**Hand-over after the visit: servo motor for feed axes**

The customer builds packaging and transfer lines. Each feed is driven by a belt pulley keyed to a motor shaft, and they need a brushless AC servo motor for it: 13 N m at stall, 39 N m peak for starts and reversals, 3,000 rpm and 2.9 kW. No brake. They and their dealers will take 3,000 a year.

**Must fit**
- IEC 72-1 FF165 mounting: 130 j6 pilot, 3.5 high; four M10 x 30 bolts on a 165 mm circle, put in from the motor's side. The mounting plates are thick cast iron.
- Shaft end 24 k6 x 50, key 8 x 7 x 40, M8 thread in the end.
- Their 460 V drive: 7.5 A continuous, 23 A peak. It trips when a normally closed temperature loop opens.
- Two existing cables with size 18 bayonet plugs, leaving rearward, parallel to the shaft.

**Limits**
- 365 mm behind the mounting face, without the plugs.
- Motors stand side by side at 190 mm centres. On the connector side there is 150 mm from the shaft axis.
- 32 kg at most. Fitters hang it from a hoist.
- Rotor inertia 0.007 kg m² at most.

**Duty**
- 900 N belt pull at the middle of the key, pulley weight included; 20,000 hours of bearing life at 3,000 rpm.
- Absolute position over 4,096 turns. The position sensor must be changeable with the motor on the machine.
- Smooth at creep speed.
- IP65, 40 °C, any mounting angle. There is no cooling air or water.

**Money**
Works cost should stay under 450 euros. We are motor builders who assemble by hand at benches, and new tooling must pay for itself within two years.

---

**Torque without moving air**

The pulley wants 3,000 rpm, so I drive it directly. The first question is how big the rotor must be. With 90.8 mm over the rotor and a 165 mm core, the rotor's volume is 1.07 litres, and 13 N m needs a shear at its surface of 13 / (2 x 0.00107) = 6.1 kPa. That is modest enough for ferrite magnets. A neodymium rotor would need only about half the core length, but its magnets cost many times more per kilogram. The 365 mm limit doesn't force me to buy that shortness, so the cost aim settles it: ferrite.

Inertia limits the diameter. The magnets give 0.0035 kg m², the hubs 0.0016 and the rest about 0.0007, together 0.0058. At equal torque, inertia grows with the square of the diameter, so a 100 mm rotor would reach 0.0072 and miss the 0.007 limit. I stay at 90 mm over the magnets.

There are four poles and 24 slots. Cogging then repeats every 15 degrees. I split the rotor into four hubs and set the poles of the middle two 7.5 degrees round from the outer two, so the halves oppose each other. All four hubs are the same sintered part on one key; the middle two are turned end for end. Each carries four magnets, bonded between ribs. At 3,000 rpm a 143 g magnet pulls outward with 0.143 x 314² x 0.036 = about 510 N. A wound glass band 0.4 thick holds the four at about 22 MPa, and leaves a 0.6 mm air gap.

The drive decides the winding. With 42 turns a coil and four coils a phase, I estimate 140 V per 1,000 rpm cold and 1.92 N m/A warm. Stall takes 13 / 1.92 = 6.8 A and peak 20.3 A. With 46 turns the cold motor would generate 460 V at full speed and leave the drive nothing; below 38 turns, stall would need more than 7.5 A. Each phase's end turns get a tier of their own, with aramid paper between tiers. Slot liners and wedges are PPSU channels.

**Getting the heat out**

At stall the copper makes 1.5 x 2.96 ohm x 6.8² = 205 W cold, and about 290 W hot. The outside is roughly 0.3 m². At 60 K above the room and 10 W/m²K it sheds 180 W, so the iron mounting plate has to take the other 110 W. A fan would help, but on a sealed motor it would have to stand outside, where it gets hosed.

Heat must cross from core to housing, so I want full metal contact. Clamping the core between the end bells would leave an air film round it. Instead the housing is bored 149 and shrunk over a 149.22 core. Heated to 170 °C, it opens by 0.51 and drops on. Aluminium outgrows steel, so at 100 °C only 0.08 of grip is left. At the loosest fit it is 0.05, which still puts over 1 MPa on the core, good for far more than 39 N m. It would let go near 150 °C, the loosest near 130.

The housing is a 6063 extrusion with fins on three sides, sawn and faced to 186 mm. A casting in one piece with the front end would save a joint, but 2 degrees of draft over 186 mm leaves 6.5 mm a side to turn away, and the fins come free with the extrusion. Both bells are A356 from gravity dies. Pressure dies would cost more to pay back at 3,000 a year, and the thick bearing hubs would trap gas. The cover and connector box are thin, with walls of about 3 mm, and suit pressure die casting in A380.

Shrinking opens the housing's end registers by about 0.14, so the bell spigots are turned to 149.09 and 145.09 to slide in afterwards. Four M6 screws and a dowel hold each bell.

**Belt pull and bearings**

The bearings stand 235 mm apart, and the belt pulls 50.2 mm in front of the front one. That bearing carries 900 x 285.2 / 235 = 1,092 N, plus about 34 N of rotor weight. A 6206 with a 19.5 kN rating lasts (19,500 / 1,126)³ million turns, or 29,000 hours at 3,000 rpm. It is held both ways: by a shaft shoulder and circlip, and by a bell shoulder and a screwed retainer. Over an 80 K rise the housing outgrows the shaft by 0.2 mm between bearings, so the rear 6205 floats against a 160 N wave spring. An O-ring in its seat stops the outer ring from creeping.

The shaft is C45. Its weakest place is the drive keyway. Taking the 20 mm left under it as a round bar, bending gives 24 MPa and peak torque 25 MPa, 49 MPa combined, against a yield above 300. Bending reverses each turn, and torque at each reversal of the feed: with a notch factor of 3 the combined stress is 147 MPa, against an endurance of about 200.

**Keeping water out, letting a fitter in**

The encoder sits behind the rear bearing, under a cover with three screws. It is a bought unit, absolute over 4,096 turns. A lock nut holds its hub to the shaft. A thin steel flexure ties its body to a ring, and three clips hold the ring, so it can be turned to set the commutation angle and then clamped.

The connector box could sit on the housing, but that is over the shrunk core. On the rear bell the leads go straight from the end turns through a sleeve in the web to a keyed plug and socket under the box, then on 1.5 mm² wire to the power receptacle. The encoder cable has its own passage and receptacle. Two 155 °C switches in series lie across the tiers, so all three phases are watched.

O-rings of 1.5 mm cord are squeezed to 1.15 in the bell spigots. The sponge gaskets go from 1.5 to 1 mm, where metal meets metal. At the shaft, a fluoroelastomer seal with a second lip sits behind a stainless flinger.

**Order on the bench**

The stator is wound and varnished, and the housing shrunk on. The front bearing goes into its bell and the retainer is screwed down in plain view. The finished rotor is pressed into that bearing, and the circlip goes in through the bell's throat. This unit is guided into the stator and bolted. The rear bell follows with the stator's plug passed through its sleeve, then seal, flinger, encoder, wiring, box and cover.

**Against the brief**

- 13 N m stall: 6.8 A against 7.5 A. The heat balance is to be tested at 40 °C, and leans on the mounting plate, which neighbouring motors warm too: its temperature must be asked.
- 39 N m peak: 20.3 A against 23 A at low speed; saturation to be tested. At 3,000 rpm I estimate only 28 N m; the customer must say if reversals can start on that.
- 2.9 kW at 3,000 rpm: by calculation a cold motor needs about 434 of the 460 V. That margin is thin: to be tested, with fewer turns if it fails. Heat at speed, with core loss, is still to be worked out.
- Mounting face (130 j6 x 3.5, four holes on 165), shaft end (24 k6 x 50, key 8 x 7 x 40, M8) and temperature loop (closed up to 155 °C): met.
- Cables: two size 18 receptacles face rearward; the customer has yet to confirm contact layout and encoder signals.
- Length 329.2 of 365 mm: met. Width 166.8 of 190 mm over the rating plate's rivets: met. Connector side 131.1 of 150 mm: met.
- Mass 27.7 of 32 kg: met.
- Hoisting: the eye is rated for 55 kg, but stands 43 mm off centre, where the wall is thick enough for its thread. The motor therefore hangs about 20 degrees askew and pulls the eye at an angle, under which a bent-wire eye can open: not met. Before release a forged eye bolt to DIN 580, with a full seat for its collar, must take its place and pass a proof load. The model still has the bent-wire eye and lacks that seat.
- Inertia 0.0058 of 0.007 kg m²: met by calculation.
- Bearing life 29,000 hours against 20,000: met for fatigue; grease life near 100 °C to be tested.
- 4,096 turns, and encoder change on the machine, rearward with the cover off: met.
- Smooth creep: to be tested. IP65 at any angle: to be tested, once a hardened seal track is specified.
- Cost under 450 euros and tooling payback in two years: not costed; quotes must settle both before tools are ordered. Ferrite, the extrusion, one hub for four places and gravity dies serve them.

Two more points stay open. Spigot play can put the rotor about 0.06 off centre in its 0.6 gap, which the creep test must cover. And the phase leads are short, so the stator must sit within 5 degrees of its angle when the housing goes on, in a nest still to be designed.

design.py (build123d, millimetres) builds the pieces and their assembly, and ends with product, the parts list, where each made piece names the folder of its shop programs. Its other words: bodies: what moves as one, the first standing still; joins: how the copies of a body hold; joints: a tree, each at 0 in the pose drawn; cables: drawn only; order: each copy with the way it comes from, and how far; show: about six seconds of the product at work; stands: false if it is held, hung or bolted down; mounted: what a wall, door or bench holds; in_place: wound, tied or threaded where it sits; carries: the load of its use; yearly: how many are made in a year; spec: the ratings, loads, sizes and flows of such a product; drives: what moves each axis; tools: tool points with their payload; tolerances: datums, sizes and fits that matter, by piece. Part 1 of 2:

FILE: design.py
"""Brushless AC servo motor, 13 N m at stall, 3000 rpm, 460 V, with absolute encoder and axial connector box."""
import functools
import math

from build123d import *


# The motor's own frame: z along the shaft from the outside of the cover, +y toward the connector box.

# Body section, shared by housing and bells
HALF = 81.5
BARREL_R = 79
RIB_IN, RIB_OUT = 36, 50.5
SCOOP_R = 20.5
FINS, FIN_PITCH, FIN_T = 8, 8.1, 3.3
JAW_DRAFT = 2  # four die jaws draw a bell's ribs and fins sideways, so that these thicken toward their roots
EDGE_R, TIP_R = 0.8, 4
TIE_X, TIE_Y = 72.5, 43.25
TIES = [(sx * TIE_X, sy * TIE_Y) for sx in (1, -1) for sy in (1, -1)]
TIE_D, TIE_HOLE, TIE_HEAD_HOLE, TIE_L, TIE_GRIP = 6, 6.6, 11, 25, 13
DOWEL_AT, DOWEL_D, DOWEL_L, DOWEL_HOLE_L = (TIE_Y, -77.5), 3, 10, 7  # clocks each bell
DOWEL_SEAT_D, DOWEL_SLIP_D = 2.98, 3.3  # with room for the stretch of the shrunk housing

# Lengths and stations along the shaft
GASKET_T, GASKET_GAP = 1.5, 1  # sponge, squeezed by a third when metal meets metal
COVER_T = 9
REAR_L = 76
HOUSING_L = 186
BODY_L, SHAFT_OUT = 329.2, 50
Z_REAR = COVER_T + GASKET_GAP
Z_HOUSING = Z_REAR + REAR_L
Z_FRONT = Z_HOUSING + HOUSING_L
FRONT_L = BODY_L - Z_FRONT
Z_TIP = BODY_L + SHAFT_OUT

# Housing
STATOR_SEAT_D, FRONT_REGISTER_D = 149, 145
REGISTER_GROWTH = 0.14  # the shrunk-in core opens both registers by this much; the housing is drawn as bored, and the spigots are turned to slide into it once it is opened
REAR_FIT_D, FRONT_FIT_D = STATOR_SEAT_D + REGISTER_GROWTH, FRONT_REGISTER_D + REGISTER_GROWTH
TIE_THREAD_L, TIE_DRILL_L = 15, 19
LEAD_IN = 0.8
EYE_X, EYE_Z, EYE_THREAD, EYE_THREAD_L, EYE_DRILL_L = -TIE_Y, 108, 8, 12, 15
EYE_WIRE, EYE_R, EYE_NECK_R, EYE_HIGH, EYE_SHANK, EYE_WRAP = 7, 11.5, 5, 25, 10, 320
PLATE_L, PLATE_W, PLATE_T, PLATE_R, PLATE_Z = 73, 98, 0.8, 4, 43.5
RIVET_PITCH, RIVET_D, RIVET_L, RIVET_HOLE_D, RIVET_HOLE_L = 60, 2.9, 4.8, 2.6, 4.6
RIVETS = [(sz * RIVET_PITCH / 2, sy * TIE_Y) for sz in (1, -1) for sy in (1, -1)]

# Spigots and O-ring grooves of both bells
SPIGOT_L, SPIGOT_PLAY = 10, 0.05  # each ends 0.5 short of the stack
CORD, GROOVE_DEEP, GROOVE_W, GROOVE_AT = 1.5, 1.15, 2.1, 3.5
STOCK = 1  # on the bells' cast faces that are machined
INNER_DRAFT = 2

# Rear bell, from its rear face
PAD_Y = 81.3
PAD_RISE, CHANNEL_L = 1, 43.6  # the pad's cast stock, and the channel for the box's gasket
CHAMBER_R, REAR_ROOM_R = 73.5, 71.5
WEB_Z, WEB_T, WEB_HOLE_D = 44, 4.5, 24
REAR_HUB_R, REAR_HUB_Z = 31, 69
SEAT_R, SEAT_FACED_R, SEAT_Z, REGISTER_D, REGISTER_Z = 45, 63, 42, 72, 43  # encoder seat
BELL_RIBS, BELL_RIB_T, BELL_RIB_H = 4, 3, 4
EARTH_AT, EARTH_BOSS_R, LUG_T = (8, 54), 6, 0.8
EARTH_WASHER, BOND_WASHER = (4.3, 8, 0.8), (3.2, 6, 0.4)
SLEEVE_R, SLEEVE_ANGLE, SLEEVE_D, SLEEVE_BORE, SLEEVE_FLANGE_D = 57.5, 180, 19, 16, 22.4  # the plugs pass through
PASSAGE_Z, PASSAGE_DEEP, PAD_SLEEVE_L = 32, 17, 15.5  # the pad's wall is 15 at its thickest
COUPLER_L, COUPLER_FLANGE_T, COUPLER_EAR, COUPLER_EAR_R, COUPLER_THREAD_L, COUPLER_DRILL_L = 17, 2, 13.5, 3.5, 7.5, 9
STATOR_PLUG_D, STATOR_PLUG_L, STATOR_PLUG_IN, STATOR_PLUG_R = 14.5, 21, 8, 4.5
REAR_SEAT_PLAY = 0.03  # lets the rear bearing float; an O-ring in the seat centres it and keeps it from creeping
CREEP_GROOVE_DEEP = 1.25

# Rear cover
COVER_R = 156.5 / 2
COVER_WALL = 3
COVER_SCREW_R, COVER_SCREW_ANGLES = 72.5, (30, 150, 270)
COVER_SCREW_D, COVER_SCREW_L, COVER_THREAD_L, COVER_DRILL_L = 5, 16, 13, 16
RECESS_R, RECESS_DEEP = 7.5, 4
COVER_BOSS_AT, COVER_BOSS_R, BELL_BOSS_R, COVER_STOCK = 68.2, 9, 8, 0.4
COLLAR_R, COLLAR_FACED_R = 4.5, 16.5  # collars round the screws bear on the bell
LIP_R, LIP_T, LIP_H, LIP_SPAN = 73.1, 2.5, 3.5, 90  # pilots the cover in the bell

# Front bell, from its face on the housing; IEC 72-1 flange FF165
FRONT_BARREL_R, FRONT_SCOOP_R, FRONT_ROOM_R = 75.5, 8, 69.5
FLANGE_W, FLANGE_T, FLANGE_CORNER_R, FLANGE_DRAFT = 165, 15, 24, 3
BOLT_CIRCLE, BOLT_HOLE = 165, 12
BOLT_SEAT_D, BOLT_POCKET_L, BOLT_POCKET_WALL = 25, 20, 3  # for M10 x 30 bolts with ISO 7089 washers, and a ring spanner
PILOT_D, PILOT_H, PILOT_IN_R = 130, 3.5, 60
FLANGE_Z = FRONT_L - FLANGE_T
FRONT_HUB_R, FRONT_FACED_R, NOSE_R, NOSE_FACED_R = 36, 44.5, 32, 34
NOSE_Z = FRONT_L - 1  # nose and ribs stay behind the shaft's shoulder
FRONT_HUB_Z, FRONT_SHOULDER_Z = 24.2, 40  # the bearing stands 0.2 proud, so that the retainer nips it
FRONT_WEB_Z, FRONT_WEB_T, FRONT_RIBS = 41, 5, 8
CLIP_ROOM_D, CLIP_ROOM_L, THROAT_D = 55, 4, 43
SEAL_BORE, SEAL_D, SEAL_W, SEAL_Z, FLINGER_ROOM_D = 30, 47, 7, 46.5, 55
RETAINER_OD, RETAINER_ID, RETAINER_T = 90, 55, 5
RETAINER_SCREW_R, RETAINER_SCREWS, RETAINER_SCREW_L, RETAINER_THREAD_L, RETAINER_DRILL_L = 37.5, 4, 16, 13, 16
PLUG_D, PLUG_PITCH, PLUG_L, PLUG_Z, PLUG_RIB_W = 7.9, 0.94, 7, 30, 14  # 1/16-27 NPT

# Connector box, from the middle of its base; +y is toward the rear
BOX_Z = 35.5
BOX_W, BOX_L, BOX_FLANGE_T, BOX_EAR_T = 98, 70, 6.7, 3.7
BOX_BODY_W, BOX_BODY_L, BOX_H, BOX_DRAFT = 97, 42, 47, 1
BOX_WALL, BOX_FACE_WALL, BOX_ROOF_Z, BOX_LEDGE_Z, BOX_LEDGE_W, BOX_STOCK = 3, 5.5, 40.5, 37.5, 12, 0.5
BOX_SCREW_X, BOX_SCREW_Y, BOX_SCREW_L, BOX_THREAD_L, BOX_DRILL_L = 43.5, 30, 12, 10, 12.5
BOX_SCREWS = [(sx * BOX_SCREW_X, sy * BOX_SCREW_Y) for sx in (1, -1) for sy in (1, -1)]
BOX_FACE_Y, BOX_SEAT_Z, SIDE_T = 22.1, 7.2, 2
GASKET_LAND, GASKET_PLAY = 3.2, 0.6
SIDE_W, SIDE_H = 81, 37
SOCKET_X, SOCKET_Z = 22, 26.7
SOCKET_FLANGE, SOCKET_FLANGE_T, SOCKET_HOLES, SOCKET_D, SOCKET_L = 33.3, 2.4, 27, 28.6, 13  # shell size 18
SOCKET_BACK_D, SOCKET_BACK_L, CUP_L = 24, 9, 3
SOCKET_HOLE_D, SOCKET_HOLE_L, SOCKET_THREAD_L, SOCKET_DRILL_L = 26, 11.5, 4.4, 5.2  # blind threads
SOCKET_RECESS_D = SOCKET_HOLE_D + 2 * GASKET_LAND + GASKET_PLAY
SOCKET_SCREWS = [(s * SOCKET_X + sx * SOCKET_HOLES / 2, sy * SOCKET_HOLES / 2) for s in (-1, 1) for sx in (1, -1) for sy in (1, -1)]
CAP_D, CAP_BORE, CAP_L, CAP_WALL, CAP_GAP = 31, 27.9, 17, 1.2, 1
TOP_W, TOP_L, TOP_T, TOP_HATCH_W, TOP_HATCH_L = 86, 31, 2.5, 63, 21
TOP_THREAD_L, TOP_DRILL_L = 4.3, 5.1  # blind
TOP_SCREWS = [(sx * 38, sy * 8) for sx in (1, -1) for sy in (1, -1)]
TOP_Z = BOX_H - TOP_T
LABEL_L, LABEL_FLAT, LABEL_WRAP, LABEL_T, LABEL_Z, LABEL_CORNER_R = 54, 8.5, 42, 0.2, 36.5, 3

# Stator: 24 slots, four poles
SHEETS, SHEET_T = 330, 0.5  # the core is pressed and welded to length, with as many sheets as that takes
STACK_L = SHEETS * SHEET_T
STACK_AT = (HOUSING_L - STACK_L) / 2
Z_STACK = Z_HOUSING + STACK_AT
SHRINK = 0.22  # the housing goes on at 170 C; at 100 C it still grips by 0.08, and it would let go at 150 C
STATOR_BORE = 92
SLOTS, TOOTH_W, SLOT_MOUTH, SLOT_IN, SLOT_OUT, SLOT_R = 24, 4.4, 3.4, 47, 62.5, 2
SLOT_STEP = 360 / SLOTS
WELDS, WELD_GROOVE_R = 6, 2
LINER_T = 0.55
LINER_PLAY, LINER_OUT, LINER_MOUTH_R = 0.11, 3, 0.8
LINER_L = STACK_L + 2 * LINER_OUT
WEDGE_PLAY, WEDGE_LEG = 0.03, 4.5  # the wedge's legs lap inside the liner: over 5 of creepage from wire to core
WEDGE_INSET = LINER_PLAY + LINER_T + WEDGE_PLAY

# Winding: the end turns of each phase lie in a tier of their own, with paper between the tiers
COILS, COIL_SLOTS = 12, 5
COIL_SPAN = COIL_SLOTS * SLOT_STEP
COIL_STRAIGHT, COIL_RISE, COIL_OUT, NECK_ARC = 4, 11, 27, 14.4
TIERS = ((47.5, 54.1), (54.5, 60.2), (60.6, 65.8))  # radii; 3 of air to the bells, and each neck is 54% copper at most
LACING_W, LACING_T, STITCH_ARC = 2, 0.4, 2
SWITCH_D, SWITCH_T, SWITCH_SLEEVE_L, SWITCH_SLEEVE_T = 9, 4, 20, 0.6

# Rotor: four like hubs on one key; two are turned end for end, which skews the poles by half a slot
POLES, HUB_FLIPS, HUB_SKEW = 4, (0, 1, 1, 0), SLOT_STEP / 4
HUBS = len(HUB_FLIPS)
HUB_OD, HUB_BORE, HUB_L, HUB_EDGE, HUB_LAND = 64, 38, STACK_L / HUBS, 0.5, 0.15
HUB_RIB_W, HUB_RIB_H, HUB_KEYWAY_W, HUB_KEYWAY_DEEP = 4.3, 2, 8.1, 3.3  # each magnet lies between two ribs
MAGNET_OD, MAGNET_ARC, MAGNET_L, BOND = 90, 82, 41, 0.04
BAND_T = 0.4
DISC_D, DISC_T, DISC_PRESS = 88, 4, 0.09  # aluminium loses 0.045 of its grip when hot

# Bearings as bore, outside, width and the inner ring's rim
FRONT_BEARING, REAR_BEARING = (30, 62, 16, 40.3), (25, 52, 15, 33.6)
SPRING_OD, SPRING_ID, SPRING_H, SPRING_T, SPRING_WAVES, SPRING_BITE = 51, 44, 3, 0.5, 4, 0.15
Z_SPRING = Z_REAR + WEB_Z + WEB_T
Z_REAR_BEARING = Z_SPRING + SPRING_H
Z_CREEP_RING = Z_REAR_BEARING + REAR_BEARING[2] / 2
Z_FRONT_BEARING = Z_FRONT + FRONT_SHOULDER_Z - FRONT_BEARING[2]
Z_CIRCLIP = Z_FRONT_BEARING + FRONT_BEARING[2]
CIRCLIP_ID, CIRCLIP_T, CIRCLIP_GROOVE_W = 28.6, 1.5, 1.6  # DIN 471
FLINGER_D, FLINGER_T, FLINGER_EDGE, PULLER_R, PULLER_THREAD = 53, 3, 0.3, 20, 4
Z_FLINGER = BODY_L - FLINGER_T - 0.2

# Encoder mount
RING_BODY_D, RING_BORE, RING_LIP_T, RING_BODY_T, RING_H, RING_PAD_W = 68, 52, 3, 5, 6, 7
RING_LIP_D, RING_EDGE = REGISTER_D - 0.08, 0.3
RING_SCREW_R, ENCODER_SCREW_R = 30, 19
FLEXURE_BORE, FLEXURE_T, FLEXURE_LUG_R, FLEXURE_BEAM_W, FLEXURE_SLOT_W, FLEXURE_POST_W = 21, 0.3, 3.5, 1, 4, 3
ENCODER_D, ENCODER_L, ENCODER_BOSS_H, ENCODER_HUB_D, ENCODER_HUB_L, ENCODER_BORE = 50, 25, 1.5, 18, 30, 12
CLIP_R, CLIP_D, CLIP_H, CLIP_ANGLES = 39.5, 10.4, 4, COVER_SCREW_ANGLES
CLIP_HEEL, CLIP_RELIEF = 3, 0.3
JACK_AT, JACK_SIZE, JACK_DEEP, JACK_GRIP = (6, 18), (12, 5, 10), 5, 0.06
Z_RING = Z_REAR + REGISTER_Z
Z_FLEXURE = Z_RING - RING_H
Z_ENCODER = Z_FLEXURE - FLEXURE_T
Z_ENCODER_SHOULDER = 48
Z_ENCODER_END = Z_ENCODER_SHOULDER - ENCODER_HUB_L

# Shaft: IEC 72-1 end 24 x 50 with a DIN 6885 key
SHAFT_D, SHOULDER_D, TRACK_D = 24, 27, SEAL_BORE - 0.1  # the front bearing slips over the seal track
KEY_W, KEY_H, KEY_L = 8, 7, 40
KEYWAY_W, KEYWAY_L, KEYWAY_DEEP = 7.97, 41, 4  # P9
ROTOR_KEY_L = 160
Z_KEY, Z_MIDDLE = BODY_L + SHAFT_OUT / 2, Z_STACK + STACK_L / 2
KEYWAYS = ((SHAFT_D, Z_KEY, KEYWAY_L, KEYWAY_W), (HUB_BORE, Z_MIDDLE, ROTOR_KEY_L + 0.2, KEY_W + 0.02))
END_THREAD, END_THREAD_L, END_DRILL_L, END_CENTRE_D = 8, 19, 24, 10
NUT_THREAD, NUT_PITCH, Z_TAIL = 10, 1, 5
PRESS, K5 = 0.05, 0.008
JOURNAL_K5, SHAFT_END_K6, PILOT_J6 = (0.002, 0.011), (0.002, 0.015), (-0.011, 0.014)  # ISO 286 limits on the nominal sizes
DISC_BORE = HUB_BORE + PRESS - DISC_PRESS
FLINGER_BORE = SHOULDER_D - 0.04
Z_COLLAR = Z_STACK + STACK_L + DISC_T
SHAFT_STEPS = [  # diameter, and the station at which it ends
    (NUT_THREAD, Z_ENCODER_END + 1),
    (ENCODER_BORE - 0.02, Z_ENCODER_SHOULDER),
    (20, Z_REAR_BEARING - 1),
    (REAR_BEARING[0] + K5, Z_REAR_BEARING + REAR_BEARING[2]),
    (31, Z_STACK - DISC_T - 2),
    (HUB_BORE + PRESS, Z_COLLAR),
    (44, Z_COLLAR + 5),
    (36, Z_FRONT_BEARING),
    (FRONT_BEARING[0] + K5, Z_CIRCLIP + 4),
    (TRACK_D, Z_FLINGER),
    (SHOULDER_D, BODY_L),
    (SHAFT_D + K5, Z_TIP),
]
SHAFT_CHAMFER, RELIEF_D, RELIEF_W = 0.5, 8.4, 2

TAP_DRILL = {3: 2.5, 4: 3.3, 5: 4.2, 6: 5, 8: 6.8}
CLEARANCE = {3: 3.4, 4: 4.5, 5: 5.5}
PAN_HEAD = {3: (5.6, 2.4), 4: (8, 3.1), 5: (9.5, 3.7)}
CAP_HEAD = {5: (8.5, 4), 6: (10, 5)}
LOW = (Align.CENTER, Align.CENTER, Align.MIN)
HIGH = (Align.CENTER, Align.CENTER, Align.MAX)


def polar(r, degrees):
    return r * math.cos(math.radians(degrees)), r * math.sin(math.radians(degrees))


def lean(depth, degrees=INNER_DRAFT):
    return depth * math.tan(math.radians(degrees))


def half_section(*corners):
    """The half section of a round piece from corners (r, z) or (r, z, fillet)."""
    with BuildSketch(Plane.XZ) as sketch:
        with BuildLine():
            Polyline(*[c[:2] for c in corners], close=True)
        make_face()
        for r, z, radius in (c for c in corners if len(c) > 2):
            fillet(sketch.vertices().sort_by_distance((r, z, 0))[0], radius)
    return sketch.sketch


def tapped_hole(thread, thread_l, drill_l, drill=None):
    """The room of a blind tapped hole, down from z = 0."""
    r = (drill or TAP_DRILL[thread]) / 2
    with BuildPart() as hole:
        revolve(half_section((0, 0), (thread / 2, 0), (thread / 2, -thread_l), (r, -thread_l), (r, -drill_l), (0, -drill_l - 0.6 * r)))
    return hole.part


def blade(width, draft, tip=HALF):
    """A fin that points along x, of this width at its tip."""
    root = width / 2 + lean(tip / 2, draft)
    with BuildSketch() as sketch:
        Polygon((tip / 2, -root), (tip, -width / 2), (tip, width / 2), (tip / 2, root), align=None)
    return sketch.sketch


def body_section(z=0.0, draft=0.0, barrel_r=BARREL_R, scoop_r=SCOOP_R, finned=(0, 180, 270), plug_ribs=False, pad=0.0):
    """A square with scooped corners; each finned side is sunk to the barrel between two ribs."""
    with BuildSketch(mode=Mode.PRIVATE) as scoop:
        with Locations((RIB_OUT + scoop_r, RIB_OUT + scoop_r)):
            Circle(scoop_r)
            touch, far = polar(scoop_r, -90 - draft), polar(HALF, -draft)
            end = touch[0] + far[0], touch[1] + far[1]
            Polygon(touch, end, end[::-1], touch[::-1], align=None)
    with BuildSketch(Plane.XY.offset(z)) as sketch:
        with Locations((0, pad / 2)):
            Rectangle(2 * HALF, 2 * HALF + pad)
        for side in finned:
            with Locations(Rot(0, 0, side)):
                add(blade(2 * RIB_IN, -draft, HALF + 1), mode=Mode.SUBTRACT)
        Circle(barrel_r)
        for side in finned:
            with Locations(Rot(0, 0, side)):
                with GridLocations(1, FIN_PITCH, 1, FINS):
                    add(blade(FIN_T, draft))
                if plug_ribs and side % 180:
                    add(blade(PLUG_RIB_W, draft))
        with PolarLocations(0, 4):
            add(scoop.sketch, mode=Mode.SUBTRACT)
        fillet(sharp_corners(sketch.sketch_local), EDGE_R)
    return sketch.sketch


def sharp_corners(sketch):
    edges = sketch.faces()[0].outer_wire().order_edges()
    kinks = [b @ 0 for a, b in zip(edges, edges[1:] + edges[:1]) if (a % 1).get_angle(b % 0) > 10]
    return [v for v in sketch.vertices() if any((Vector(v) - k).length < 1e-4 for k in kinks)]


def spigot_section(bore_d, z, way):
    """What the lathe takes off round a spigot that stands on z and points along way."""
    r, far = (bore_d - SPIGOT_PLAY) / 2, 2 * HALF
    root = bore_d / 2 - GROOVE_DEEP
    a, b = GROOVE_AT - GROOVE_W / 2, GROOVE_AT + GROOVE_W / 2
    corners = [(far, 0), (r, 0), (r, a), (root, a), (root, b), (r, b), (r, SPIGOT_L - LEAD_IN), (r - LEAD_IN, SPIGOT_L), (r - 8, SPIGOT_L), (r - 8, SPIGOT_L + 2), (far, SPIGOT_L + 2)]
    return half_section(*[(x, z + way * h) for x, h in corners])


def make_housing():
    seat, register, shoulder = STATOR_SEAT_D / 2, FRONT_REGISTER_D / 2, STACK_AT + STACK_L
    with BuildPart() as housing:
        extrude(body_section(), HOUSING_L)
        # Stator seat with its shoulder, and the front bell's register
        revolve(half_section((0, 0), (seat + LEAD_IN, 0), (seat, LEAD_IN), (seat, shoulder), (register, shoulder), (register, HOUSING_L - LEAD_IN),
                             (register + LEAD_IN, HOUSING_L), (0, HOUSING_L)), mode=Mode.SUBTRACT)
        for z, flip in ((0, 180), (HOUSING_L, 0)):
            with Locations(*[Location((x, y, z), (flip, 0, 0)) for x, y in TIES]):
                add(tapped_hole(TIE_D, TIE_THREAD_L, TIE_DRILL_L), mode=Mode.SUBTRACT)
            with Locations((*DOWEL_AT, z)):
                Cylinder(DOWEL_SEAT_D / 2, 2 * DOWEL_HOLE_L, mode=Mode.SUBTRACT)
        with Locations(Location((EYE_X, HALF, EYE_Z), (-90, 0, 0))):
            add(tapped_hole(EYE_THREAD, EYE_THREAD_L, EYE_DRILL_L), mode=Mode.SUBTRACT)
        with Locations(*[Location((-HALF, y, PLATE_Z + z), (0, 90, 0)) for z, y in RIVETS]):
            Cylinder(RIVET_HOLE_D / 2, RIVET_HOLE_L, align=LOW, mode=Mode.SUBTRACT)
    return housing.part


@functools.cache
def rear_bell_casting():
    """As it leaves the gravity die: four jaws form the outside, and a core from each end the inside."""
    back, face, tip = -STOCK, REAR_L + STOCK, REAR_L + SPIGOT_L + STOCK
    floor, spigot, bore = WEB_Z + WEB_T, STATOR_SEAT_D / 2 + STOCK, REAR_BEARING[1] / 2 - STOCK
    hub_z = REAR_HUB_Z + STOCK
    with BuildPart() as casting:
        extrude(body_section(back, JAW_DRAFT, pad=PAD_RISE), face - back)
        # Ribs and fins end in a blend
        with BuildSketch(Plane.XZ, mode=Mode.PRIVATE) as waste:
            with Locations((HALF + 0.1, back - 0.1)):
                Rectangle(2 * TIP_R, 2 * TIP_R)
                with Locations((-TIP_R, TIP_R)):
                    Circle(TIP_R, mode=Mode.SUBTRACT)
        for side in (0, 180, 270):
            extrude(Rot(0, 0, side) * waste.sketch, RIB_OUT + 1, both=True, mode=Mode.SUBTRACT)
        revolve(half_section((0, face), (spigot + lean(SPIGOT_L), face), (spigot, tip), (0, tip)))
        # Encoder chamber, with the raised seat on its web
        with BuildPart(mode=Mode.SUBTRACT):
            revolve(half_section((0, back), (CHAMBER_R, back), (CHAMBER_R - lean(WEB_Z), WEB_Z, 2), (SEAT_R + 1, WEB_Z), (SEAT_R, SEAT_Z - STOCK),
                                 (REGISTER_D / 2 - STOCK, SEAT_Z - STOCK), (REGISTER_D / 2 - STOCK - 0.2, REGISTER_Z - STOCK), (RING_BORE / 2 - 1, REGISTER_Z - STOCK),
                                 (RING_BORE / 2 - 2, WEB_Z), (0, WEB_Z)))
            with BuildSketch(Plane.XY.offset(back)):
                with PolarLocations(COVER_SCREW_R, len(COVER_SCREW_ANGLES), COVER_SCREW_ANGLES[0]):
                    Circle(BELL_BOSS_R)
            extrude(amount=WEB_Z + 1 - back, taper=-INNER_DRAFT, mode=Mode.SUBTRACT)
        # Room for the end turns, round the bearing hub
        revolve(half_section((0, floor + STOCK), (bore - lean(hub_z - floor), floor + STOCK, 0.8), (bore, hub_z), (REAR_HUB_R, hub_z, 1),
                             (REAR_HUB_R + lean(hub_z - floor), floor, 2), (REAR_ROOM_R - lean(tip - floor), floor, 2), (REAR_ROOM_R, tip), (0, tip)), mode=Mode.SUBTRACT)
        with Locations((*EARTH_AT, SEAT_Z - STOCK)):
            Cone(EARTH_BOSS_R, EARTH_BOSS_R + 0.6, WEB_Z - SEAT_Z + 2 * STOCK, align=LOW)
        with BuildSketch(Plane.XY.offset(floor - 1)):
            with PolarLocations((REAR_HUB_R + REAR_ROOM_R) / 2, BELL_RIBS, 45):
                Rectangle(REAR_ROOM_R - REAR_HUB_R + 2, BELL_RIB_T + 1)
        extrude(amount=BELL_RIB_H + 1, taper=5)
    return casting.part


def make_rear_bell():
    floor, bore, far = WEB_Z + WEB_T, (REAR_BEARING[1] + REAR_SEAT_PLAY) / 2, 2 * HALF
    with BuildPart() as bell:
        add(rear_bell_casting())
        Box(2 * far, 2 * far, 2, align=HIGH, mode=Mode.SUBTRACT)
        revolve(spigot_section(REAR_FIT_D, REAR_L, 1), mode=Mode.SUBTRACT)
        # Bearing seat, shaft hole and encoder register
        revolve(half_section((0, SEAT_Z - 2), (SEAT_FACED_R, SEAT_Z - 2), (SEAT_FACED_R, SEAT_Z), (REGISTER_D / 2, SEAT_Z),
                             (REGISTER_D / 2, REGISTER_Z), (WEB_HOLE_D / 2, REGISTER_Z), (WEB_HOLE_D / 2, floor), (bore, floor), (bore, REAR_HUB_Z - LEAD_IN),
                             (bore + LEAD_IN, REAR_HUB_Z), (REAR_HUB_R + 2, REAR_HUB_Z), (REAR_HUB_R + 2, REAR_HUB_Z + 2), (0, REAR_HUB_Z + 2)), mode=Mode.SUBTRACT)
        with Locations((0, 0, Z_CREEP_RING - Z_REAR)):
            Cylinder(REAR_BEARING[1] / 2 + CREEP_GROOVE_DEEP, GROOVE_W, mode=Mode.SUBTRACT)
        with Locations(*TIES):
            Cylinder(TIE_HEAD_HOLE / 2, REAR_L - TIE_GRIP, align=LOW, mode=Mode.SUBTRACT)
            Cylinder(TIE_HOLE / 2, REAR_L, align=LOW, mode=Mode.SUBTRACT)
        with Locations(*[Location((*polar(COVER_SCREW_R, a), 0), (180, 0, 0)) for a in COVER_SCREW_ANGLES]):
            add(tapped_hole(COVER_SCREW_D, COVER_THREAD_L, COVER_DRILL_L), mode=Mode.SUBTRACT)
        # Holes in the web for the clips, the earth screw and the lead sleeve
        for d, places in ((3, [polar(CLIP_R, a) for a in CLIP_ANGLES]), (4, [EARTH_AT]), (SLEEVE_D, [polar(SLEEVE_R, SLEEVE_ANGLE)])):
            with Locations(*[(x, y, SEAT_Z) for x, y in places]):
                Cylinder(d / 2, floor - SEAT_Z, align=LOW, mode=Mode.SUBTRACT)
        with Locations((*DOWEL_AT, REAR_L)):
            Cylinder(DOWEL_SLIP_D / 2, DOWEL_HOLE_L, align=HIGH, mode=Mode.SUBTRACT)
        # Pad for the connector box, with a passage each for power and feedback
        with Locations((0, PAD_Y + 2, 0)):
            Box(2 * far, 4, REAR_L, align=LOW, mode=Mode.SUBTRACT)
        with Locations((0, PAD_Y, BOX_Z)):
            Box(2 * far, 2 * GASKET_GAP, CHANNEL_L, mode=Mode.SUBTRACT)
        with BuildSketch(Plane.ZX.offset(PAD_Y)):
            with Locations((PASSAGE_Z, -SOCKET_X), (PASSAGE_Z, SOCKET_X)):
                Circle(SLEEVE_D / 2)
        extrude(amount=-PASSAGE_DEEP, mode=Mode.SUBTRACT)
        with Locations(*[Location((x, PAD_Y, BOX_Z + z), (-90, 0, 0)) for x, z in BOX_SCREWS]):
            add(tapped_hole(4, BOX_THREAD_L, BOX_DRILL_L), mode=Mode.SUBTRACT)
        with Locations(*[Location((s * COUPLER_EAR - SOCKET_X, PAD_Y - GASKET_GAP, PASSAGE_Z), (-90, 0, 0)) for s in (1, -1)]):
            add(tapped_hole(3, COUPLER_THREAD_L, COUPLER_DRILL_L), mode=Mode.SUBTRACT)
    return bell.part


@functools.cache
def front_bell_casting():
    """As it leaves the gravity die: four jaws form the outside, and a core from each end the inside"""
    back, tip, face, top = -STOCK, -SPIGOT_L - STOCK, FRONT_L + STOCK, FRONT_L + PILOT_H + STOCK
    spigot, pilot, bore = FRONT_REGISTER_D / 2 + STOCK, PILOT_D / 2 + STOCK, FRONT_BEARING[1] / 2 - STOCK
    hub_z, shoulder, web_top, room = FRONT_HUB_Z - STOCK, FRONT_SHOULDER_Z - STOCK, FRONT_WEB_Z + FRONT_WEB_T, CLIP_ROOM_D / 2 - STOCK
    neck = body_section(back, JAW_DRAFT, FRONT_BARREL_R, FRONT_SCOOP_R, finned=(0, 90, 180, 270), plug_ribs=True)
    corner_r = math.sqrt(2) * (FLANGE_W / 2 - FLANGE_CORNER_R) + FLANGE_CORNER_R + 1
    root_z = FLANGE_Z - STOCK - lean(corner_r - FRONT_ROOM_R, FLANGE_DRAFT)
    with BuildPart() as casting:
        # Flange, whose back is a flat cone so that the jaws draw
        with BuildSketch(Plane.XY.offset(root_z)):
            RectangleRounded(FLANGE_W, FLANGE_W, FLANGE_CORNER_R)
        extrude(amount=face - root_z)
        revolve(half_section((FRONT_ROOM_R, root_z), (corner_r, root_z), (corner_r, FLANGE_Z - STOCK)), mode=Mode.SUBTRACT)
        extrude(neck, FLANGE_Z - back)
        revolve(half_section((0, back), (spigot + lean(SPIGOT_L), back), (spigot, tip), (0, tip)))
        revolve(half_section((0, face), (pilot, face), (pilot - 0.2, top), (0, top)))
        # Room for the end turns, round the bearing hub
        revolve(half_section((0, tip), (FRONT_ROOM_R, tip), (FRONT_ROOM_R - lean(FRONT_WEB_Z - tip, 1.5), FRONT_WEB_Z, 2), (FRONT_HUB_R + 0.7, FRONT_WEB_Z, 2),
                             (FRONT_HUB_R, hub_z, 1), (bore, hub_z), (bore - 0.7, shoulder), (room, shoulder), (room - 0.4, shoulder + CLIP_ROOM_L), (0, shoulder + CLIP_ROOM_L)),
                mode=Mode.SUBTRACT)
        # Backing for the pockets of the mounting bolts
        backing, backing_z = (BOLT_CIRCLE - BOLT_SEAT_D) / 2 - BOLT_POCKET_WALL, FLANGE_Z - BOLT_POCKET_L - BOLT_POCKET_WALL
        for k in range(4):
            pad = half_section((backing, backing_z, 1), (FRONT_ROOM_R, backing_z), (FRONT_ROOM_R, FRONT_WEB_Z + 1), (backing - lean(FRONT_WEB_Z - backing_z), FRONT_WEB_Z + 1))
            extrude(Rot(0, 0, 45 + 90 * k) * pad, BOLT_SEAT_D - 2, both=True)
        # Ribbed recess inside the pilot; the nose is cast solid, to feed the hub
        revolve(half_section((0, top), (0, NOSE_Z + STOCK), (NOSE_R - 0.7, NOSE_Z + STOCK, 0.8), (NOSE_R, web_top, 2), (PILOT_IN_R - 0.7, web_top, 2), (PILOT_IN_R, top)), mode=Mode.SUBTRACT)
        with BuildSketch(Plane.XY.offset(web_top - 1)):
            with PolarLocations((NOSE_R + PILOT_IN_R) / 2, FRONT_RIBS, 180 / FRONT_RIBS):
                Rectangle(PILOT_IN_R - NOSE_R + 4, BELL_RIB_T + 1.4)
        extrude(amount=NOSE_Z - web_top + 0.5, taper=3)
        with Locations((0, 0, hub_z)), PolarLocations(RETAINER_SCREW_R, RETAINER_SCREWS, 45):
            Cone(5.5, 6.3, FRONT_WEB_Z - hub_z + 1, align=LOW)
    return casting.part


def make_front_bell():
    """The drive end"""
    bore, shoulder, top, far = FRONT_BEARING[1] / 2, FRONT_SHOULDER_Z, FRONT_L + PILOT_H, 2 * HALF
    pilot, seal, seal_top, hub_out = PILOT_D / 2, SEAL_D / 2, SEAL_Z + SEAL_W, FRONT_FACED_R
    with BuildPart() as bell:
        add(front_bell_casting())
        revolve(spigot_section(FRONT_FIT_D, 0, -1), mode=Mode.SUBTRACT)
        revolve(half_section((far, FRONT_L), (pilot, FRONT_L), (pilot, top - LEAD_IN), (pilot - LEAD_IN, top), (0, top), (0, top + 2), (far, top + 2)), mode=Mode.SUBTRACT)
        # Bearing seat, room for the circlip, seal seat and flinger recess
        revolve(half_section((0, FRONT_HUB_Z - 2), (hub_out, FRONT_HUB_Z - 2), (hub_out, FRONT_HUB_Z), (bore + HUB_EDGE, FRONT_HUB_Z), (bore, FRONT_HUB_Z + HUB_EDGE), (bore, shoulder),
                             (CLIP_ROOM_D / 2, shoulder), (CLIP_ROOM_D / 2, shoulder + CLIP_ROOM_L), (THROAT_D / 2, shoulder + CLIP_ROOM_L), (THROAT_D / 2, SEAL_Z),
                             (seal, SEAL_Z), (seal, seal_top - LEAD_IN), (seal + LEAD_IN, seal_top), (FLINGER_ROOM_D / 2, seal_top), (FLINGER_ROOM_D / 2, NOSE_Z),
                             (NOSE_FACED_R, NOSE_Z), (NOSE_FACED_R, top), (0, top)), mode=Mode.SUBTRACT)
        with Locations((0, 0, FRONT_L)):
            with PolarLocations(BOLT_CIRCLE / 2, 4, 45):
                Hole(BOLT_HOLE / 2, FLANGE_T)
            with Locations(*TIES):
                CounterBoreHole(TIE_HOLE / 2, TIE_HEAD_HOLE / 2, FRONT_L - TIE_GRIP, FRONT_L)
        # Behind each mounting hole a pocket, open to the corner, with a machined seat
        with BuildSketch(Plane.XY.offset(FLANGE_Z)):
            with PolarLocations((BOLT_CIRCLE + HALF) / 2, 4, 45):
                SlotCenterToCenter(HALF, BOLT_SEAT_D)
        extrude(amount=-BOLT_POCKET_L, mode=Mode.SUBTRACT)
        with Locations(*[Location((*polar(RETAINER_SCREW_R, 45 + 90 * k), FRONT_HUB_Z), (180, 0, 0)) for k in range(RETAINER_SCREWS)]):
            add(tapped_hole(5, RETAINER_THREAD_L, RETAINER_DRILL_L), mode=Mode.SUBTRACT)
        with Locations(DOWEL_AT):
            Cylinder(DOWEL_SLIP_D / 2, DOWEL_HOLE_L, align=LOW, mode=Mode.SUBTRACT)
        with Locations(*[Location((0, s * HALF, PLUG_Z), (-90 * s, 0, 0)) for s in (1, -1)]):
            Cylinder(PLUG_D / 2, HALF - FRONT_ROOM_R + 3, align=HIGH, mode=Mode.SUBTRACT)
    return bell.part


@functools.cache
def cover_casting():
    """As it leaves the die, which parts at the gasket land."""
    land = COVER_T + COVER_STOCK
    with BuildPart() as casting:
        revolve(half_section((0, 0), (COVER_R - lean(land, 3), 0, 1.2), (COVER_R, land), (LIP_R - LIP_T, land), (LIP_R - LIP_T - 0.5, COVER_WALL, 1.5), (0, COVER_WALL)))
        with BuildSketch(Plane.XY.offset(land)):
            with Locations(*[polar(COVER_BOSS_AT, a) for a in COVER_SCREW_ANGLES]):
                Circle(COVER_BOSS_R)
        extrude(amount=COVER_WALL - 1 - land, taper=-4)
        with Locations(*[(*polar(COVER_SCREW_R, a), land) for a in COVER_SCREW_ANGLES]):
            Cone(COLLAR_R + COVER_STOCK + 0.2, COLLAR_R + COVER_STOCK, GASKET_GAP, align=LOW)
        for a in COVER_SCREW_ANGLES:
            lip = half_section((LIP_R - LIP_T + 0.1, land), (LIP_R - 0.1, land), (LIP_R - 0.4, COVER_T + LIP_H), (LIP_R - LIP_T + 0.4, COVER_T + LIP_H))
            revolve(Rot(0, 0, a + 60 - LIP_SPAN / 2) * lip, revolution_arc=LIP_SPAN)
        with BuildSketch():
            with Locations(*[Rot(0, 0, a) * Pos(COVER_SCREW_R + RECESS_R, 0) for a in COVER_SCREW_ANGLES]):
                SlotCenterToCenter(2 * RECESS_R, 2 * RECESS_R)
        extrude(amount=RECESS_DEEP, taper=6, mode=Mode.SUBTRACT)
    return casting.part


def make_rear_cover():
    screws = [polar(COVER_SCREW_R, a) for a in COVER_SCREW_ANGLES]
    with BuildPart() as cover:
        add(cover_casting())
        # Gasket land, milled round the pilot lips and the collars
        with BuildSketch(Plane.XY.offset(COVER_T)):
            Circle(COVER_R + 1)
            Circle(LIP_R, mode=Mode.SUBTRACT)
            with Locations(*screws):
                Circle(COLLAR_FACED_R)
                Circle(COLLAR_R, mode=Mode.SUBTRACT)
        extrude(amount=GASKET_GAP + 1, mode=Mode.SUBTRACT)
        with Locations(*[(x, y, Z_REAR) for x, y in screws]):
            Cylinder(COLLAR_R + 1, 1, align=LOW, mode=Mode.SUBTRACT)
            Hole(CLEARANCE[COVER_SCREW_D] / 2, Z_REAR)
    return cover.part


def hatch_outline(more):
    with BuildSketch() as sketch:
        RectangleRounded(TOP_HATCH_W + 2 * more, TOP_HATCH_L + 2 * more, 4 + more)
    return sketch.sketch


@functools.cache
def box_casting():
    """As it leaves the die, which parts at the base."""
    base, face = -BOX_STOCK, BOX_FACE_Y + 0.3
    with BuildPart() as casting:
        with BuildSketch(Plane.XY.offset(base)):
            RectangleRounded(BOX_W, BOX_L, 3)
        extrude(amount=BOX_FLANGE_T - base, taper=2.5)
        with BuildSketch(Plane.XY.offset(BOX_EAR_T)):
            with Locations(*[(x + math.copysign(5, x), y) for x, y in BOX_SCREWS]):
                RectangleRounded(18.6, 2 * BOX_SCREW_Y - BOX_BODY_L - 0.4, 4)
        extrude(amount=BOX_FLANGE_T, taper=-3, mode=Mode.SUBTRACT)
        with BuildSketch(Plane.XY.offset(BOX_EAR_T - 1)):
            RectangleRounded(BOX_BODY_W, BOX_BODY_L, 2.5)
        extrude(amount=BOX_H - BOX_EAR_T + 1, taper=BOX_DRAFT)
        fillet(casting.edges().group_by(Axis.Z)[-1], 1.5)
        # Raised seat for the side plate
        with BuildSketch(Plane.XY.offset(BOX_EAR_T - 1)):
            with Locations((0, face - 2)):
                Rectangle(SIDE_W - 1, 5)
        extrude(amount=SOCKET_Z + SIDE_H / 2 - BOX_EAR_T + 1, taper=0.8)
        # Wiring room with a ledge at each end for blind threads, hatch, and the recesses for the top plate and its gasket
        with BuildSketch(Plane.XY.offset(base)):
            with Locations((0, (BOX_WALL - BOX_FACE_WALL) / 2)):
                RectangleRounded(BOX_BODY_W - 2 * BOX_WALL, BOX_BODY_L - BOX_WALL - BOX_FACE_WALL, 3)
        extrude(amount=BOX_ROOF_Z - base, taper=1.6, mode=Mode.SUBTRACT)
        with BuildSketch(Plane.XY.offset(BOX_LEDGE_Z)):
            with GridLocations(BOX_BODY_W - 2 * BOX_WALL - BOX_LEDGE_W, 1, 2, 1):
                Rectangle(BOX_LEDGE_W, BOX_BODY_L - 2 * BOX_WALL)
        extrude(amount=BOX_ROOF_Z - BOX_LEDGE_Z + 0.5, taper=-5)
        with BuildSketch(Plane.XY.offset(TOP_Z - GASKET_GAP)):
            add(hatch_outline(0))
        extrude(amount=BOX_ROOF_Z + GASKET_GAP - TOP_Z, taper=-4, mode=Mode.SUBTRACT)
        with BuildSketch(Plane.XY.offset(TOP_Z - GASKET_GAP)):
            add(hatch_outline(GASKET_LAND + GASKET_PLAY / 2))
        extrude(amount=GASKET_GAP, taper=-10, mode=Mode.SUBTRACT)
        with BuildSketch(Plane.XY.offset(TOP_Z)):
            RectangleRounded(TOP_W + 0.6, TOP_L + 0.6, 3)
        extrude(amount=BOX_H - TOP_Z, taper=-6, mode=Mode.SUBTRACT)
    return casting.part


def make_connector_box():
    face = Plane((0, BOX_FACE_Y, SOCKET_Z), x_dir=(-1, 0, 0), z_dir=(0, 1, 0))
    with BuildPart() as box:
        add(box_casting())
        Box(2 * BOX_W, 2 * BOX_L, 2, align=HIGH, mode=Mode.SUBTRACT)
        with Locations((0, BOX_FACE_Y + 2, BOX_SEAT_Z)):
            Box(BOX_W, 4, BOX_H, align=LOW, mode=Mode.SUBTRACT)
        with Locations(*[(x, y, BOX_EAR_T) for x, y in BOX_SCREWS]):
            Cylinder(CLEARANCE[4] / 2, BOX_EAR_T, align=HIGH, mode=Mode.SUBTRACT)
        with Locations(*[(x, y, TOP_Z) for x, y in TOP_SCREWS]):
            add(tapped_hole(3, TOP_THREAD_L, TOP_DRILL_L), mode=Mode.SUBTRACT)
        with Locations(face):
            with Locations((-SOCKET_X, 0), (SOCKET_X, 0)):
                Cylinder(SOCKET_HOLE_D / 2, SOCKET_HOLE_L, align=HIGH, mode=Mode.SUBTRACT)
                Cylinder(SOCKET_RECESS_D / 2, GASKET_GAP, align=HIGH, mode=Mode.SUBTRACT)
            with Locations(*SOCKET_SCREWS):
                add(tapped_hole(3, SOCKET_THREAD_L, SOCKET_DRILL_L), mode=Mode.SUBTRACT)
    return box.part


def make_side_plate():
    with BuildPart() as plate:
        with BuildSketch():
            RectangleRounded(SIDE_W, SIDE_H, 3)
            with Locations((-SOCKET_X, 0), (SOCKET_X, 0)):
                Circle(SOCKET_BACK_D / 2 + 0.3, mode=Mode.SUBTRACT)
            with Locations(*SOCKET_SCREWS):
                Circle(CLEARANCE[3] / 2, mode=Mode.SUBTRACT)
        extrude(amount=SIDE_T)
    return plate.part


def make_side_gasket():
    """One ring for each receptacle, inside its screws"""
    with BuildPart() as gasket:
        with BuildSketch():
            Circle(SOCKET_HOLE_D / 2 + GASKET_LAND)
            Circle(SOCKET_HOLE_D / 2, mode=Mode.SUBTRACT)
        extrude(amount=GASKET_T)
    return gasket.part


def make_top_plate():
    with BuildPart() as plate:
        with BuildSketch():
            RectangleRounded(TOP_W, TOP_L, 3)
            with Locations(*TOP_SCREWS):
                Circle(CLEARANCE[3] / 2, mode=Mode.SUBTRACT)
        extrude(amount=TOP_T)
    return plate.part


def make_top_gasket():
    with BuildPart() as gasket:
        with BuildSketch():
            add(hatch_outline(GASKET_LAND))
            add(hatch_outline(0), mode=Mode.SUBTRACT)
        extrude(amount=GASKET_T)
    return gasket.part


def make_base_gasket():
    """The pad's channel and the ears of the stator socket locate it"""
    with BuildPart() as gasket:
        with BuildSketch():
            RectangleRounded(BOX_W, CHANNEL_L - GASKET_PLAY, 2)
            RectangleRounded(2 * (SOCKET_X + COUPLER_EAR + COUPLER_EAR_R) + GASKET_PLAY, BOX_BODY_L - 2 * BOX_WALL, 4, mode=Mode.SUBTRACT)
        extrude(amount=GASKET_T)
    return gasket.part


def make_cover_gasket():
    """It loops inside each screw, so that no screw passes the seal."""
    screws = [Rot(0, 0, a) * Pos(COVER_SCREW_R, 0) for a in COVER_SCREW_ANGLES]
    with BuildPart() as gasket:
        with BuildSketch():
            Circle(COVER_R)
            with BuildSketch(mode=Mode.SUBTRACT) as opening:
                Circle(CHAMBER_R)
                with Locations(*screws):
                    Circle(BELL_BOSS_R, mode=Mode.SUBTRACT)
                fillet([v for v in opening.vertices() if min((s.position - Vector(v)).length for s in screws) < BELL_BOSS_R + 0.01], 1)
            with Locations(*[s * Pos(COLLAR_R, 0) for s in screws]):
                SlotCenterToCenter(2 * COLLAR_R, 2 * COLLAR_R + 0.5, mode=Mode.SUBTRACT)
        extrude(amount=GASKET_T)
    return gasket.part


def make_rating_plate():
    with BuildPart() as plate:
        with BuildSketch():
            RectangleRounded(PLATE_L, PLATE_W, PLATE_R)
            with Locations(*RIVETS):
                Circle(RIVET_D / 2 + 0.15, mode=Mode.SUBTRACT)
        extrude(amount=PLATE_T)
    return plate.part


def make_notice_label():
    """Flat for x < 0, then wrapped up round the corner scoop; its adhesive side is down."""
    with BuildPart() as label:
        with BuildSketch(Plane.XZ):
            with BuildLine():
                Line((-LABEL_FLAT, 0), (0, 0))
                outer = CenterArc((0, SCOOP_R), SCOOP_R, -90, LABEL_WRAP)
                inner = CenterArc((0, SCOOP_R), SCOOP_R - LABEL_T, -90, LABEL_WRAP)
                Line(outer @ 1, inner @ 1)
                Polyline((0, LABEL_T), (-LABEL_FLAT, LABEL_T), (-LABEL_FLAT, 0))
            make_face()
        extrude(amount=LABEL_L / 2, both=True)
        wrapped_end = Pos(0, 0, SCOOP_R) * Rot(0, -LABEL_WRAP, 0) * Pos(0, 0, -SCOOP_R)
        for end in (Pos(-LABEL_FLAT, 0) * Rot(0, 0, 180), wrapped_end):
            with BuildSketch(Plane(end)):
                Rectangle(2 * LABEL_CORNER_R, 2 * LABEL_L)
                RectangleRounded(LABEL_L, LABEL_L, LABEL_CORNER_R, align=(Align.MAX, Align.CENTER), mode=Mode.SUBTRACT)
            extrude(amount=1, both=True, mode=Mode.SUBTRACT)
    return label.part


def slot_half_width(u, inset=0.0):
    """Half a slot's width at radius u, between teeth with parallel flanks."""
    a = math.radians(SLOT_STEP / 2)
    return u * math.tan(a) - (TOOTH_W / 2 + inset) / math.cos(a)


def slot_section(start, inset=0.0, z=0.0, angle=0.0, mouth_r=0.0):
    end = SLOT_OUT - inset
    near, far = slot_half_width(start, inset), slot_half_width(end, inset)
    with BuildSketch(Plane.XY.offset(z).rotated((0, 0, angle))) as sketch:
        Polygon((start, -near), (end, -far), (end, far), (start, near), align=None)
        fillet(sketch.vertices().group_by(Axis.X)[-1], SLOT_R - inset)
        if mouth_r:
            fillet(sketch.vertices().group_by(Axis.X)[0], mouth_r)
    return sketch.sketch


def make_lamination():
    """One sheet of the stator core; the grooves in its rim take the welds"""
    with BuildPart() as sheet:
        with BuildSketch():
            Circle((STATOR_SEAT_D + SHRINK) / 2)
            Circle(STATOR_BORE / 2, mode=Mode.SUBTRACT)
            with PolarLocations(0, SLOTS):
                add(slot_section(SLOT_IN), mode=Mode.SUBTRACT)
            with PolarLocations(STATOR_BORE / 2, SLOTS):
                Rectangle(4, SLOT_MOUTH, mode=Mode.SUBTRACT)
            with PolarLocations(STATOR_SEAT_D / 2, WELDS, SLOT_STEP / 2):
                Circle(WELD_GROOVE_R, mode=Mode.SUBTRACT)
        extrude(amount=SHEET_T)
    return sheet.part


def make_slot_liner():
    """Lines a slot all round, up to its mouth; it stands on the motor's axis"""
    with BuildPart() as liner:
        for inset, mode in ((LINER_PLAY, Mode.ADD), (LINER_PLAY + LINER_T, Mode.SUBTRACT)):
            extrude(slot_section(SLOT_IN + inset, inset, mouth_r=LINER_MOUTH_R + LINER_T + LINER_PLAY - inset), LINER_L, mode=mode)
        with Locations((SLOT_IN, 0)):
            Box(4, SLOT_MOUTH, LINER_L, align=LOW, mode=Mode.SUBTRACT)
    return liner.part


def wedge_room():
    """The part of a slot that the wedge's legs line."""
    with BuildSketch() as sketch:
        with Locations((SLOT_IN + WEDGE_INSET, 0)):
            Rectangle(2 * WEDGE_LEG, 20)
    return sketch.sketch


def wire_section(z=0.0, angle=0.0):
    """The bundle of wires, as narrow as it lies inside the wedge."""
    inset = WEDGE_INSET + LINER_T
    return slot_section(SLOT_IN + inset, inset, z, angle, mouth_r=0.3)


def make_slot_wedge():
    """A channel that shuts the slot's mouth from inside the liner; it stands on the motor's axis"""
    with BuildPart() as wedge:
        with BuildSketch():
            add(slot_section(SLOT_IN + WEDGE_INSET, WEDGE_INSET, mouth_r=LINER_MOUTH_R))
            add(wire_section(), mode=Mode.SUBTRACT)
            add(wedge_room(), mode=Mode.INTERSECT)
        extrude(amount=LINER_L)
    return wedge.part


def make_coil(tier):
    """42 turns of three wires, about the middle of the stack; one bundle"""
    straight, rise, top = (STACK_L / 2 + h for h in (COIL_STRAIGHT, COIL_RISE, COIL_OUT))
    inner, outer = TIERS[tier]
    with BuildSketch() as side:
        add(slot_section(SLOT_IN, LINER_PLAY + LINER_T))
        add(wedge_room(), mode=Mode.SUBTRACT)
        add(wire_section())
    with BuildPart() as coil:
        revolve(Rot(0, 0, -NECK_ARC / 2) * half_section((inner, rise), (outer, rise), (outer, top, 1), (inner, top, 1)), revolution_arc=COIL_SPAN + NECK_ARC)
        for angle in (0, COIL_SPAN):
            with BuildSketch(Plane.XY.offset(rise).rotated((0, 0, angle))) as neck:
                with BuildLine():
                    arcs = [CenterArc((0, 0), r, -NECK_ARC / 2, NECK_ARC) for r in (inner, outer)]
                    for end in (0, 1):
                        Line(arcs[0] @ end, arcs[1] @ end)
                make_face()
                fillet(neck.vertices(), 0.5)
            loft([wire_section(straight, angle), neck.sketch], ruled=True)
            extrude(Rot(0, 0, angle) * side.sketch, straight)
        mirror(about=Plane.XY)
    return coil.part

def make_phase_separator():
    """Paper between the tiers, with flaps tucked down between the necks of unlike phases; z = 0 is the stack's end"""
    with BuildPart() as paper:
        for (_, inner), (outer, _) in zip(TIERS, TIERS[1:]):
            revolve(half_section((inner, COIL_RISE), (outer, COIL_RISE), (outer, COIL_OUT), (inner, COIL_OUT)))
        flap = half_section((TIERS[0][0], COIL_STRAIGHT), (TIERS[-1][1], COIL_STRAIGHT), (TIERS[-1][1], COIL_RISE), (TIERS[0][0], COIL_RISE))
        for k in range(COILS):
            extrude(Rot(0, 0, (2 * k + 0.5) * SLOT_STEP) * flap, (TIERS[1][0] - TIERS[0][1]) / 2, both=True)
    return paper.part


def make_lacing():
    """One tape, stitched round all three tiers at every second tooth; z = 0 is the stack's end"""
    inner, outer, t, run = TIERS[0][0], TIERS[-1][1], LACING_T, (COIL_RISE + COIL_OUT) / 2
    with BuildSketch(Plane.XZ) as stitch:
        with Locations(((inner + outer) / 2, (COIL_STRAIGHT + COIL_OUT) / 2)):
            Rectangle(outer - inner + 2 * t, COIL_OUT - COIL_STRAIGHT + 2 * t)
            Rectangle(outer - inner, COIL_OUT - COIL_STRAIGHT, mode=Mode.SUBTRACT)
    with BuildPart() as lacing:
        revolve(half_section((outer + t / 2, run), (outer + 1.5 * t, run), (outer + 1.5 * t, run + LACING_W), (outer + t / 2, run + LACING_W)))
        for k in range(COILS):
            revolve(Rot(0, 0, (2 * k + 0.5) * SLOT_STEP - STITCH_ARC / 2) * stitch.sketch, revolution_arc=STITCH_ARC)
    return lacing.part


def make_switch_sleeve():
    """It reaches 5.5 past the switch's can at each end"""
    with BuildPart() as sleeve:
        with BuildSketch(Plane.XZ):
            with Locations((0, SWITCH_T / 2 + SWITCH_SLEEVE_T)):
                RectangleRounded(SWITCH_D + 2 * SWITCH_SLEEVE_T, SWITCH_T + 2 * SWITCH_SLEEVE_T, SWITCH_SLEEVE_T)
                Rectangle(SWITCH_D, SWITCH_T, mode=Mode.SUBTRACT)
        extrude(amount=SWITCH_SLEEVE_L / 2, both=True)
    return sleeve.part


def make_thermal_switch():
    with BuildPart() as switch:
        Cylinder(SWITCH_D / 2, SWITCH_T, align=LOW)
        chamfer(switch.edges().group_by(Axis.Z)[-1], 0.8)
    return switch.part


def shaft_corners(stock=(0,) * len(SHAFT_STEPS)):
    """The shaft's outline as (r, z), from its tail to its drive end, with stock on each step."""
    c, corners, start = SHAFT_CHAMFER, [], Z_TAIL
    radii = [d / 2 + more for (d, _), more in zip(SHAFT_STEPS, stock)]
    for r, before, after, (_, end) in zip(radii, [0, *radii], [*radii[1:], 0], SHAFT_STEPS):
        corners += [(r - c, start), (r, start + c)] if r > before else [(r, start)]
        corners += [(r, end - c), (max(r - c, after), end)] if r > after else [(r, end)]
        start = end
    return list(dict.fromkeys(corners))


def make_shaft():
    """It stands at its stations along the motor"""
    with BuildPart() as shaft:
        revolve(half_section((0, Z_TAIL), *shaft_corners(), (0, Z_TIP)))
        for root_d, z, width in ((RELIEF_D, SHAFT_STEPS[0][1] - RELIEF_W, RELIEF_W), (CIRCLIP_ID, Z_CIRCLIP, CIRCLIP_GROOVE_W)):
            revolve(half_section((root_d / 2, z), (HUB_BORE / 2, z), (HUB_BORE / 2, z + width), (root_d / 2, z + width)), mode=Mode.SUBTRACT)
        for seat_d, z, length, width in KEYWAYS:
            with BuildSketch(Plane.XZ.offset(seat_d / 2 - KEYWAY_DEEP)):
                with Locations((0, z)):
                    SlotOverall(length, width, rotation=90)
            extrude(amount=KEY_H, mode=Mode.SUBTRACT)
        with Locations((0, 0, Z_TIP)):
            add(tapped_hole(END_THREAD, END_THREAD_L, END_DRILL_L), mode=Mode.SUBTRACT)
            Cone(END_THREAD / 2, END_CENTRE_D / 2, lean((END_CENTRE_D - END_THREAD) / 2, 60), align=HIGH, mode=Mode.SUBTRACT)
    return shaft.part


def ring_section(bore, outside, length, edge=0.0):
    a, b, c = bore / 2, outside / 2, edge
    if not edge:
        return half_section((a, 0), (b, 0), (b, length), (a, length))
    return half_section((a + c, 0), (b - c, 0), (b, c), (b, length - c), (b - c, length), (a + c, length), (a, length - c), (a, c))


def hub_outline():
    with BuildSketch() as sketch:
        Circle(HUB_OD / 2)
        with PolarLocations(HUB_OD / 2, POLES, 180 / POLES + HUB_SKEW):
            RectangleRounded(2 * HUB_RIB_H, HUB_RIB_W, 0.5)
    return sketch.sketch


def hub_opening(bore):
    with BuildSketch() as sketch:
        Circle(bore / 2)
        with Locations((0, -HUB_BORE / 2)):
            RectangleRounded(HUB_KEYWAY_W, 2 * HUB_KEYWAY_DEEP, 0.3)
    return sketch.sketch


def make_rotor_hub(bore=HUB_BORE):
    """About its middle; its ribs stand a quarter of a slot off the keyway's diagonals"""
    land, end = HUB_BORE / 2 + HUB_LAND, HUB_L / 2
    with BuildPart() as hub:
        extrude(hub_outline(), end, both=True)
        extrude(hub_opening(bore), end, both=True, mode=Mode.SUBTRACT)
        for way in (1, -1):
            revolve(half_section((0, way * end), (land + HUB_EDGE, way * end), (land, way * (end - HUB_EDGE)), (0, way * (end - HUB_EDGE))), mode=Mode.SUBTRACT)
    return hub.part


def make_balance_disc():
    with BuildPart() as disc:
        revolve(ring_section(DISC_BORE, DISC_D, DISC_T, HUB_EDGE))
    return disc.part


def make_magnet():
    with BuildPart() as magnet:
        revolve(Rot(0, 0, -MAGNET_ARC / 2) * ring_section(HUB_OD + 2 * BOND, MAGNET_OD, MAGNET_L), revolution_arc=MAGNET_ARC)
        chamfer(magnet.edges().filter_by(Axis.Z).group_by(Axis.X)[-1], 2)  # shapes the flux at the pole's edges
    return magnet.part


def make_magnet_band():
    with BuildPart() as band:
        revolve(ring_section(MAGNET_OD, MAGNET_OD + 2 * BAND_T, STACK_L))
    return band.part


def ball_track(bore, outside, width, play=0.0):
    """The room that a bearing's balls run through."""
    with BuildPart() as track:
        with Locations((0, 0, width / 2)):
            Torus((bore + outside) / 4, 0.15 * (outside - bore) + play)
    return track.part


def make_inner_ring(bore, outside, width, rim):
    with BuildPart() as ring:
        revolve(half_section((bore / 2 + 0.8, 0), (rim / 2, 0), (rim / 2, width), (bore / 2 + 0.8, width), (bore / 2, width - 0.8), (bore / 2, 0.8)))
        add(ball_track(bore, outside, width, 0.04), mode=Mode.SUBTRACT)
    return ring.part


def make_outer_ring(bore, outside, width, rim):
    """With its balls and seals."""
    a, b, c = rim / 2 + 0.05, outside / 2 - 4, outside / 2
    with BuildPart() as ring:
        revolve(half_section((a, 0.3), (b, 0.3), (b, 0), (c - 0.8, 0), (c, 0.8), (c, width - 0.8), (c - 0.8, width), (b, width), (b, width - 0.3), (a, width - 0.3)))
        add(ball_track(bore, outside, width))
    return ring.part


def make_retainer():
    with BuildPart() as retainer:
        with BuildSketch():
            Circle(RETAINER_OD / 2)
            Circle(RETAINER_ID / 2, mode=Mode.SUBTRACT)
            with PolarLocations(RETAINER_SCREW_R, RETAINER_SCREWS, 45):
                Circle(CLEARANCE[5] / 2, mode=Mode.SUBTRACT)
        extrude(amount=RETAINER_T)
    return retainer.part


def make_circlip():
    with BuildPart() as clip:
        with BuildSketch():
            with Locations((-0.7, 0)):
                Circle(CIRCLIP_ID / 2 + 2.8)
            with Locations(*[polar(CIRCLIP_ID / 2 + 2.5, a) for a in (-12, 12)]):
                Circle(2.6)
                Circle(1, mode=Mode.SUBTRACT)
            Circle(CIRCLIP_ID / 2, mode=Mode.SUBTRACT)
            with Locations((CIRCLIP_ID / 2, 0)):
                Rectangle(12, 2.5, mode=Mode.SUBTRACT)
        extrude(amount=CIRCLIP_T)
    return clip.part


def make_wave_spring():
    """Its crests press the bell's floor and the bearing's outer ring"""
    swing, steps = (SPRING_H + 2 * SPRING_BITE - SPRING_T) / 2, 12 * SPRING_WAVES
    with BuildPart() as spring:
        for half in (0, 1):
            with BuildPart(mode=Mode.ADD):
                strip = ring_section(SPRING_ID, SPRING_OD, SPRING_T)
                loft([Rot(0, 0, 360 * k / steps) * Pos(0, 0, swing * (1 - math.cos(2 * math.pi * SPRING_WAVES * k / steps))) * strip
                      for k in range(half * steps // 2, (half + 1) * steps // 2 + 1)])
    return spring.part
